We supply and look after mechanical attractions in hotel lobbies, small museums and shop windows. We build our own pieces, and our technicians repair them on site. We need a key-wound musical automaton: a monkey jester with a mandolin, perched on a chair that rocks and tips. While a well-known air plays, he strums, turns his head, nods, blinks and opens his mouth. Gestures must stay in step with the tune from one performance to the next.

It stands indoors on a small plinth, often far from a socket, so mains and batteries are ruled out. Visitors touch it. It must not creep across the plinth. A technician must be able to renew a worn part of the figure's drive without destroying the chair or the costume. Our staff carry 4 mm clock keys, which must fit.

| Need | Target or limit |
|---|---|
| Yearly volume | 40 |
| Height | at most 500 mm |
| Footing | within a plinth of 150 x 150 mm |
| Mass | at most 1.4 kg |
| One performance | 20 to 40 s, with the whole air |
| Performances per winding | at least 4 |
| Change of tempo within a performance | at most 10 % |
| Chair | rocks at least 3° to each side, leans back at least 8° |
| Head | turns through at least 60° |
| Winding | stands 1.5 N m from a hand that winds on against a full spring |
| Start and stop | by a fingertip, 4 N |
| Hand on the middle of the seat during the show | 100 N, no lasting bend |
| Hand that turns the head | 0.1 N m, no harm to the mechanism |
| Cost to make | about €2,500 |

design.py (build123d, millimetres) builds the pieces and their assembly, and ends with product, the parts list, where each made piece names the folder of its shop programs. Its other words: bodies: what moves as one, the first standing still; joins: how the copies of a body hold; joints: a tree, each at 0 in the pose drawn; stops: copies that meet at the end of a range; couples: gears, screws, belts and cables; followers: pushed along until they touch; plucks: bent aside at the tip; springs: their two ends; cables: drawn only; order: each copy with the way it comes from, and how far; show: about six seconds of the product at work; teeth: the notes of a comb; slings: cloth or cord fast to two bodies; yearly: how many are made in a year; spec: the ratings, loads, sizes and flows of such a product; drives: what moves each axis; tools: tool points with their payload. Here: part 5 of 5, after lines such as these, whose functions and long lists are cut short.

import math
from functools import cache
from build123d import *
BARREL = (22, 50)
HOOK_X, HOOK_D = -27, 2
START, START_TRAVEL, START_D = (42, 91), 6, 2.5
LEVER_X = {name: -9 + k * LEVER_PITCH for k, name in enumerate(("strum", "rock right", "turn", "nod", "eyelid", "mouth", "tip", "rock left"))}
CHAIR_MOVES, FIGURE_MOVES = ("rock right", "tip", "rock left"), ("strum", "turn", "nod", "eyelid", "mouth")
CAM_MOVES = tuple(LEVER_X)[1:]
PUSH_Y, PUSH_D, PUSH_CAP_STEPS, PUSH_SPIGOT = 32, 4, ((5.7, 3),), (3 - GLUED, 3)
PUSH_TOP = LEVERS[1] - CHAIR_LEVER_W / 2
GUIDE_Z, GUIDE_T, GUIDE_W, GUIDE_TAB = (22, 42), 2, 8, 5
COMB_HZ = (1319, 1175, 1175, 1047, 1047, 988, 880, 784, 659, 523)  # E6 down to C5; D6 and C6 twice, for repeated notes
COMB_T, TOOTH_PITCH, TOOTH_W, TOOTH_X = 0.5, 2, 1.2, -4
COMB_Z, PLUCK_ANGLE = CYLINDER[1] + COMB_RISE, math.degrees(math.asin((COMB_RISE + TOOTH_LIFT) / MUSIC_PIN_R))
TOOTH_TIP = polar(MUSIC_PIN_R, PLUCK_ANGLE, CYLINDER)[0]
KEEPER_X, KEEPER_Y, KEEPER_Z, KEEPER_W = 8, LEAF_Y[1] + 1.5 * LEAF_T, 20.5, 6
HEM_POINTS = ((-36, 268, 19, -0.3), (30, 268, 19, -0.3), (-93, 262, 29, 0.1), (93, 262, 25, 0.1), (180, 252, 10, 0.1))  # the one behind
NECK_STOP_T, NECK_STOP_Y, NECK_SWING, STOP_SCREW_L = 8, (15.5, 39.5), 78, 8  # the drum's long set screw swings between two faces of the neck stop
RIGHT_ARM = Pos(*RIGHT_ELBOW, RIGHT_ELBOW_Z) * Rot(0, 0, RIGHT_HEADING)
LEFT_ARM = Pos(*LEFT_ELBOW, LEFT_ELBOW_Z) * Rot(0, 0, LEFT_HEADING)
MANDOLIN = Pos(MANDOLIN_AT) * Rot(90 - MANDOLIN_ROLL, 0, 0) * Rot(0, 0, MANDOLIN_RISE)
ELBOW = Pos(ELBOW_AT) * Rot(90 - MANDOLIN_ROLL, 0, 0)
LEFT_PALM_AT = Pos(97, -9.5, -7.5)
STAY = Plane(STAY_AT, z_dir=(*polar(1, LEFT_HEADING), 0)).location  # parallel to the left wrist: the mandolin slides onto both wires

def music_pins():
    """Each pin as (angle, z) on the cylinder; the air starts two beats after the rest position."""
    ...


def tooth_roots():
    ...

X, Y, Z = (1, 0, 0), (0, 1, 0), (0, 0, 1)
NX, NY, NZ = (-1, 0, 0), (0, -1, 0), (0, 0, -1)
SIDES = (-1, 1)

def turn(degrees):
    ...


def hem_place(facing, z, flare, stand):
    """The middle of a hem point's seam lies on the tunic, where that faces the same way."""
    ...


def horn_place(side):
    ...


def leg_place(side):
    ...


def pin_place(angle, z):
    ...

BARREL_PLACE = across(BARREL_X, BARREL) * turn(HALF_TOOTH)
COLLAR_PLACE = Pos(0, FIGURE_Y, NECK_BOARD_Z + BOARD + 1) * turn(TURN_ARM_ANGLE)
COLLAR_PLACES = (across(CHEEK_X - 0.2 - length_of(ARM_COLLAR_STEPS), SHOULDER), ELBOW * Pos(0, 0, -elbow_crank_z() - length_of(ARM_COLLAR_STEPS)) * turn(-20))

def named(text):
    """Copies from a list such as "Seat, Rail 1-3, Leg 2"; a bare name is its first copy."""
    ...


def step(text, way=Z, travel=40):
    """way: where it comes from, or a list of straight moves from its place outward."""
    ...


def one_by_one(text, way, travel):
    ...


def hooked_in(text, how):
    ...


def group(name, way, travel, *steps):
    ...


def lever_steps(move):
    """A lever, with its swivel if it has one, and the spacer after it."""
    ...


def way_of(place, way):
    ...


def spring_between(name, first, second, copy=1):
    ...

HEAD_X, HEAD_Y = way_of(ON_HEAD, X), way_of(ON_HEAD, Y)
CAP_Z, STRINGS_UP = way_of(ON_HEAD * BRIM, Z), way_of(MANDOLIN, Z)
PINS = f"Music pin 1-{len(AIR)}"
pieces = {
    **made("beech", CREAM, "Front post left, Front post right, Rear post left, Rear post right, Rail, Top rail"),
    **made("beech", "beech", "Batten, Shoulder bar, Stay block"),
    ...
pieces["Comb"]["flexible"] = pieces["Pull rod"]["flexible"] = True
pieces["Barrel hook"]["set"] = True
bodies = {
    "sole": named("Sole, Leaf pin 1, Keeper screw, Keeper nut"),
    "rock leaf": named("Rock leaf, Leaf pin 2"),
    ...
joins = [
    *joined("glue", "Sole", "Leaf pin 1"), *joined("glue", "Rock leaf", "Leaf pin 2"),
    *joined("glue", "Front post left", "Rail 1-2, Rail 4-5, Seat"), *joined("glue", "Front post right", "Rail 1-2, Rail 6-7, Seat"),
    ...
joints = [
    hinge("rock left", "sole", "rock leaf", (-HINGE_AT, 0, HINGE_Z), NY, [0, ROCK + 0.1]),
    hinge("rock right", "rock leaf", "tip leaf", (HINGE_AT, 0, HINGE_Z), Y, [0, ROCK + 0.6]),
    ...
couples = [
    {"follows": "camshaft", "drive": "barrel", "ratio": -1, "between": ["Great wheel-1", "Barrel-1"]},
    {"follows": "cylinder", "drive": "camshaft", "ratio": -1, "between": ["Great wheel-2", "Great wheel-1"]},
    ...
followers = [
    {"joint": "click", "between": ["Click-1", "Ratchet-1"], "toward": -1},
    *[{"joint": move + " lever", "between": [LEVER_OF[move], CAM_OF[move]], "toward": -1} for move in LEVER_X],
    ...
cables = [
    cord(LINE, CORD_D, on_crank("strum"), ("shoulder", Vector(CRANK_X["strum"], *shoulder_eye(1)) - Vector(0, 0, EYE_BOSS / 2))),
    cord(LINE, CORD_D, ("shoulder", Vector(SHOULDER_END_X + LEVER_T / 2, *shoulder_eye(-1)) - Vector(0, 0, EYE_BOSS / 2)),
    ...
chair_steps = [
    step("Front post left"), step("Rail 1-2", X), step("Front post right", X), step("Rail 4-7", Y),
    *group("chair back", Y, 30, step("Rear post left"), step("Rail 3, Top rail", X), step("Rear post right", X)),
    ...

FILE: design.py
movement_steps = [
    step("Inner plate"), step("Lever rod", X), *group("music bed", X, 20, step("Music bed"), step("Steady pin 3", NX), step("Steady pin 4", X)),
    step("Plate screw 1-2", NX), step("Short pillar 1-3", NX), step("Plate screw 3-5", X),
    *group("second wheel", NX, 50, step("Second arbor"), step("Second wheel", X)),
    *group("barrel", NX, 60, step("Barrel"), step("Barrel hook", way_of(BARREL_PLACE, NY), 8),
           *group("barrel arbor", NX, 50, step("Barrel arbor"), step("Arbor hook", way_of(BARREL_PLACE, Y))), *hooked_in("Mainspring", "wound"), step("Barrel lid", NX)),
    *group("third wheel", NX, 50, step("Third arbor"), step("Worm wheel", NX)),
    *group("left plate", NX, 40, step("Left plate"), *one_by_one("Click post, Click, Click bush", NX, 20), step("Click screw", X)), step("Plate screw 6-8", NX),
    *group("governor", [[0, 0, 2.5], [0, 80, 0]], None, step("Worm bracket"), *one_by_one("Worm, Worm bush", Y, 60), *one_by_one("Thrust screw, Thrust nut", NY, 10),
           *group("fly", Y, 30, step("Fly"), step("Fly collet", Y))), step("Steady pin 1-2", NX), step("Plate screw 11-12", NX),
    step("Ratchet", NX), step("Ratchet pin", way_of(BARREL_PLACE, NX), 8), step("Click spring", NX),
    *group("camshaft", [[2, 0, 0], [0, -60, 0]], None, step("Square arbor 1"),
           *one_by_one(", ".join(["Long sleeve 1, Great wheel 1, Cam spacer 1-3", *(f"{move.capitalize()} cam, Cam spacer {k}" for k, move in enumerate(CAM_MOVES, 4))]), X, 90)),
    step("Long pillar 1-2", X, 90), step("Plate screw 9-10", NX),
    *group("music", X, 100, step("Square arbor 2"), *one_by_one("Long sleeve 2, Great wheel 2, Cam spacer 11-12, Cylinder cap 1", X, 90),
           *group("pinned cylinder", X, 90, step("Music cylinder"), *[step(f"Music pin {k}", way_of(pin_place(*pin), Z), 6) for k, pin in enumerate(music_pins(), 1)]),
           *one_by_one("Cylinder cap 2, Long sleeve 3", X, 60)),
    *one_by_one("Strum cam, Lever washer", X, 70), *lever_steps("strum"), step("Guide strip 1-2", X, 70), step("Push spring 1-3", Z, 90),
    *[each for k, move in enumerate(CHAIR_MOVES, 1) for each in group(move + " foot", Z, 130, step(move.capitalize() + " foot"), step(f"Push cap {k}"))],
    *[each for move in CAM_MOVES for each in lever_steps(move)],
    step("Right plate", X), step("Plate screw 13-16", X), *group("comb", Z, 40, *one_by_one("Comb clamp 1, Comb, Comb clamp 2", Z, 10)), step("Comb screw 1-2"),
    step("Floor", NZ), step("Foot nut 1, Foot nut 3", NY), step("Foot nut 2, Foot nut 4", Y), step("Foot washer 1-4", NZ), step("Foot screw 1-4", NZ),
    *[each for k in range(1, 4) for each in group(f"toe {k}", NZ, 15, step(f"Toe screw {k}"), step(f"Toe nut {k}"))],
]
frame_steps = [
    step("Neck board"), step("Neck stop", NZ), step("Neck bush 1, Spring post 1"), step("Cheek 1", NX), step("Cheek 2", X), step("Turn guide, Shoulder bar, Stay block", NX, 60),
    *one_by_one("First crank spacer, Crank 1, Wide crank spacer, Crank 2, Crank spacer 1, Crank 3, Crank spacer 2, Crank 4, Crank spacer 3, Crank 5, Last crank spacer", NY, 70),
    step("Crank rod", NX, 60), step("Shoulder board"), step("Neck collar", Y), step("Neck drum", [[0, 0, -12], [0, 40, 0]]),
    step("Neck tube", Z, 80), step("Neck bush 2", Z, 50), step("Stop screw", Y), step("Spring screw", way_of(COLLAR_PLACE, X)), step("Turn spring", [[0, 0, 8], [0, 40, 0]]),
    *group("inner crank", NY, 50, step("Shoulder hub 1"), step("Shoulder crank 1", X)), step("Arm collar 1", NY), step("Shoulder shaft", NX, 70), step("Set screw 1, Set screw 3", Y),
]
arm_steps = [
    step("Right arm wire"), step("Elbow bush", way_of(ELBOW, NY), 10), *group("forearm", STRINGS_UP, 20, step("Forearm wire"), step("Elbow crank", -STRINGS_UP, 20)),
    step("Arm collar 2", -STRINGS_UP, 10), step("Set screw 4", way_of(COLLAR_PLACES[1], X), 10), step("Arm spring", NY, 10),
]
face_steps = [
    step("Face mask"),
    *group("mouth", NZ, 40, step("Jaw"), *one_by_one("Lower teeth, Tongue", Z, 20), *group("lip", -HEAD_Y, 30, step("Upper lip"), step("Upper teeth", NZ))),
    step("Lip wire, Jaw wire", HEAD_X),
    *group("eyes", HEAD_Y, 40, step("Eyelids"), step("Eye 1-2", NZ), step("Eye wire", HEAD_X)),
]
cap_steps = [
    step("Crown wadding"), *one_by_one("Crown gold 1-2, Crown red 1-2", CAP_Z, 50),
    step("Left horn front", way_of(horn_place(1), NY)), *one_by_one("Left horn wadding, Left horn back", way_of(horn_place(1), Y), 40),
    step("Right horn back", way_of(horn_place(-1), NY)), *one_by_one("Right horn wadding, Right horn front", way_of(horn_place(-1), Y), 40), step("Bell 9-10", NZ, 15),
]
figure_steps = [
    step("Hip board"), step("Wood screw 5-6"), *group("body frame", Z, 40, *frame_steps), *hooked_in("Pull rod 1-5", "threaded"),
    *[each for k, side in enumerate(SIDES, 1) for each in group(
        f"leg {k}", NY, 80, step(f"Leg {k}"), step(f"Trouser right {k}", way_of(leg_place(side), NY)), step(f"Trouser left {k}", way_of(leg_place(side), Y)),
        *hooked_in(f"Ankle braid {k}", "tied"), step(f"Shoe {k}", NZ), step(f"Pompon {k}"))],
    step("Chest shell", NY, 60), *group("outer crank", NX, 20, step("Shoulder hub 2"), step("Shoulder crank 2", NX)), step("Set screw 2", Y),
    *group("right arm", NX, 60, *arm_steps), step("Left arm wire", X, 60), *hooked_in("Sleeve wadding", "wound"), step("Back shell", Y, 60), step("Shell screw 1-2", Y),
    *one_by_one("Tunic front right, Tunic front left", NY, 30), *one_by_one("Tunic back right, Tunic back left", Y, 60), *one_by_one("Under collar, Over collar, Neck band", Z, 60),
    step("Chest ornament right, Chest ornament left, Belly ornament right, Belly ornament left", NY, 20),
    *[step(f"{name} {k}", way_of(turn(each[0]), NY), 15) for k, each in enumerate(HEM_POINTS, 1) for name in ("Hem point", "Bell")],
    *[step(f"Hem ornament {k}", way_of(hem_place(*HEM_POINTS[k - 1]), NY), 8) for k in range(1, 5)], step("Bell 6-8", NY, 20),
    step("Mandolin stay", way_of(STAY, Z)),
    *group("mandolin", way_of(STAY, Z), 90, step("Bowl"), *one_by_one("Sound board, Mandolin neck, Bridge", STRINGS_UP, 20), step("Tuning peg 1-4", -STRINGS_UP, 15),
           step("Left hand", way_of(MANDOLIN, NY), 30)),
    step("Right hand", way_of(RIGHT_ARM, X), 50),
    step("Right sleeve front, Left sleeve front", NY, 30), step("Right sleeve back, Left sleeve back", Y), step("Sleeve ornament right, Sleeve ornament left", NY, 15),
    step("Right forearm outer", way_of(RIGHT_ARM, NY), 20), step("Right forearm inner", way_of(RIGHT_ARM, Y), 10),
    step("Left cuff inner", way_of(LEFT_ARM, NY), 15), step("Left cuff outer", way_of(LEFT_ARM, Y), 15),
    *group("skull", Z, 60, step("Skull"), step("Neck plug", -HEAD_Y), step("Anchor wire", HEAD_X, 60)), step("Nod pin", HEAD_X), step("Spring post 2", -HEAD_Y),
    step("Nod spring", [HEAD_X * 3, HEAD_Y * -2 + Vector(0, 0, 2), HEAD_Y * -2 + Vector(0, 0, 60)]), *group("face", -HEAD_Y, 40, *face_steps),
    step("Jaw spring", Z, 60), step("Guide wire", HEAD_X, 60), step("Eyelid spring", Vector(0, 0, 1) + HEAD_Y * 0.1, 60),
    step("Left ear, Left whisker", HEAD_X), step("Right ear, Right whisker", -HEAD_X),
    *one_by_one("Pate, Pate screw 1-2", CAP_Z, 20), *group("cap", CAP_Z, 50, *cap_steps),
    step("Set screw 5-9", Y), step("Rear panel", X, 130), step("Wood screw 7-12", Y, 20),
]

product = {
    "name": "Wind-up monkey jester automaton",
    "yearly": 40,
    "pieces": pieces,
    "bodies": bodies,
    "joins": joins,
    "joints": joints,
    # The tip ends where the front feet meet the table
    "stops": [{"joint": "start", "at": 0, "between": ["Start rod-1", "Friction washer-1"]}, {"joint": "start", "at": START_TRAVEL, "between": ["Start knob-1", "Start bush-1"]},
              {"joint": "rock left", "at": 0, "between": ["Rock leaf-1", "Sole-1"]}, {"joint": "rock right", "at": 0, "between": ["Tip leaf-1", "Rock leaf-1"]},
              *[{"joint": "head turn", "at": at, "between": ["Stop screw-1", "Neck stop-1"]} for at in (0, NECK_SWING)]],
    "slings": [[copy, "chair", "forearm"] for copy in named("Right forearm outer, Right forearm inner")],
    # The one motor is the hand-wound spring, which works every axis through the cams: 0.7 N m wound and 0.45 after five turns, against 0.11 to 0.19 while
    # the tune plays. The fly holds a cycle to 26 to 35 s, and the beat to 7 % within it. Its fixed side is the arbor, which the click holds to the left plate
    "drives": [{"joint": "barrel", "by": ["Left plate-1", "Barrel-1"], "rated": 0.45, "peak": 0.7, "speed": 12}],
    "couples": couples,
    "followers": followers,
    "plucks": [["Comb-1", "Music cylinder-1"], *[["Comb-1", pin] for pin in named(PINS)]],
    "teeth": [{"note_hz": hz, "root": (x, y, COMB_Z + COMB_T / 2), "tip": (x, TOOTH_TIP, COMB_Z + COMB_T / 2)} for hz, (x, y) in zip(COMB_HZ, tooth_roots())],
    "springs": [
        {"copy": "Mainspring-1", "from": ["barrel arbor", (HOOK_X, BARREL[0], BARREL[1] + 4.7)], "to": ["barrel", (HOOK_X, BARREL[0], BARREL[1] + 21.8)]},
        spring_between("Click spring", "chair", "click"), spring_between("Turn spring", "chair", "neck"), spring_between("Nod spring", "neck", "head"),
        spring_between("Arm spring", "chair", "forearm"), spring_between("Eyelid spring", "head", "eyelids"), spring_between("Jaw spring", "head", "jaw"),
        *[{"copy": f"Push spring-{k}", "from": ["chair", (LEVER_X[move], PUSH_Y, GUIDE_Z[1] + GUIDE_T)], "to": [move + " foot", (LEVER_X[move], PUSH_Y, PUSH_TOP - PUSH_SPIGOT[1])]}
          for k, move in enumerate(CHAIR_MOVES, 1)]],
    "cables": cables,
    "order": [
        *chair_steps, *group("movement", Y, 140, *movement_steps), step("Wood screw 1-4", NZ, 20),
        *group("leaves", NZ, 30, step("Sole"), step("Rock leaf"), step("Leaf pin 1", NY, 80), step("Tip leaf"), step("Leaf pin 2", NY, 80)),
        step("Tip pin 1", NX), step("Tip pin 2", X), step("Keeper nut", [[KEEPER_W, 0, 0], [0, 40, 0]]), step("Keeper screw", Y), *figure_steps,
        *group("key", NX, 30, step("Key stem"), step("Key bow", NX))],
    "show": [{"move": {"start": START_TRAVEL}, "seconds": 0.2}, {"move": {"winding": 360}, "seconds": 0.8}, {"move": {"start": 0}, "seconds": 0.2},
             {"move": {"barrel": 360}, "seconds": 7, "steady": True}],
    "tools": [{"on": "Left hand-1", "at": (MANDOLIN * LEFT_PALM_AT).position, "payload_kg": 0.02}],
    "spec": {"grams": 1400, "size": [None, None, 448], "loads": [{"joint": "start", "newtons": 4}, {"joint": "winding", "newton_metres": 1.5}]},
}
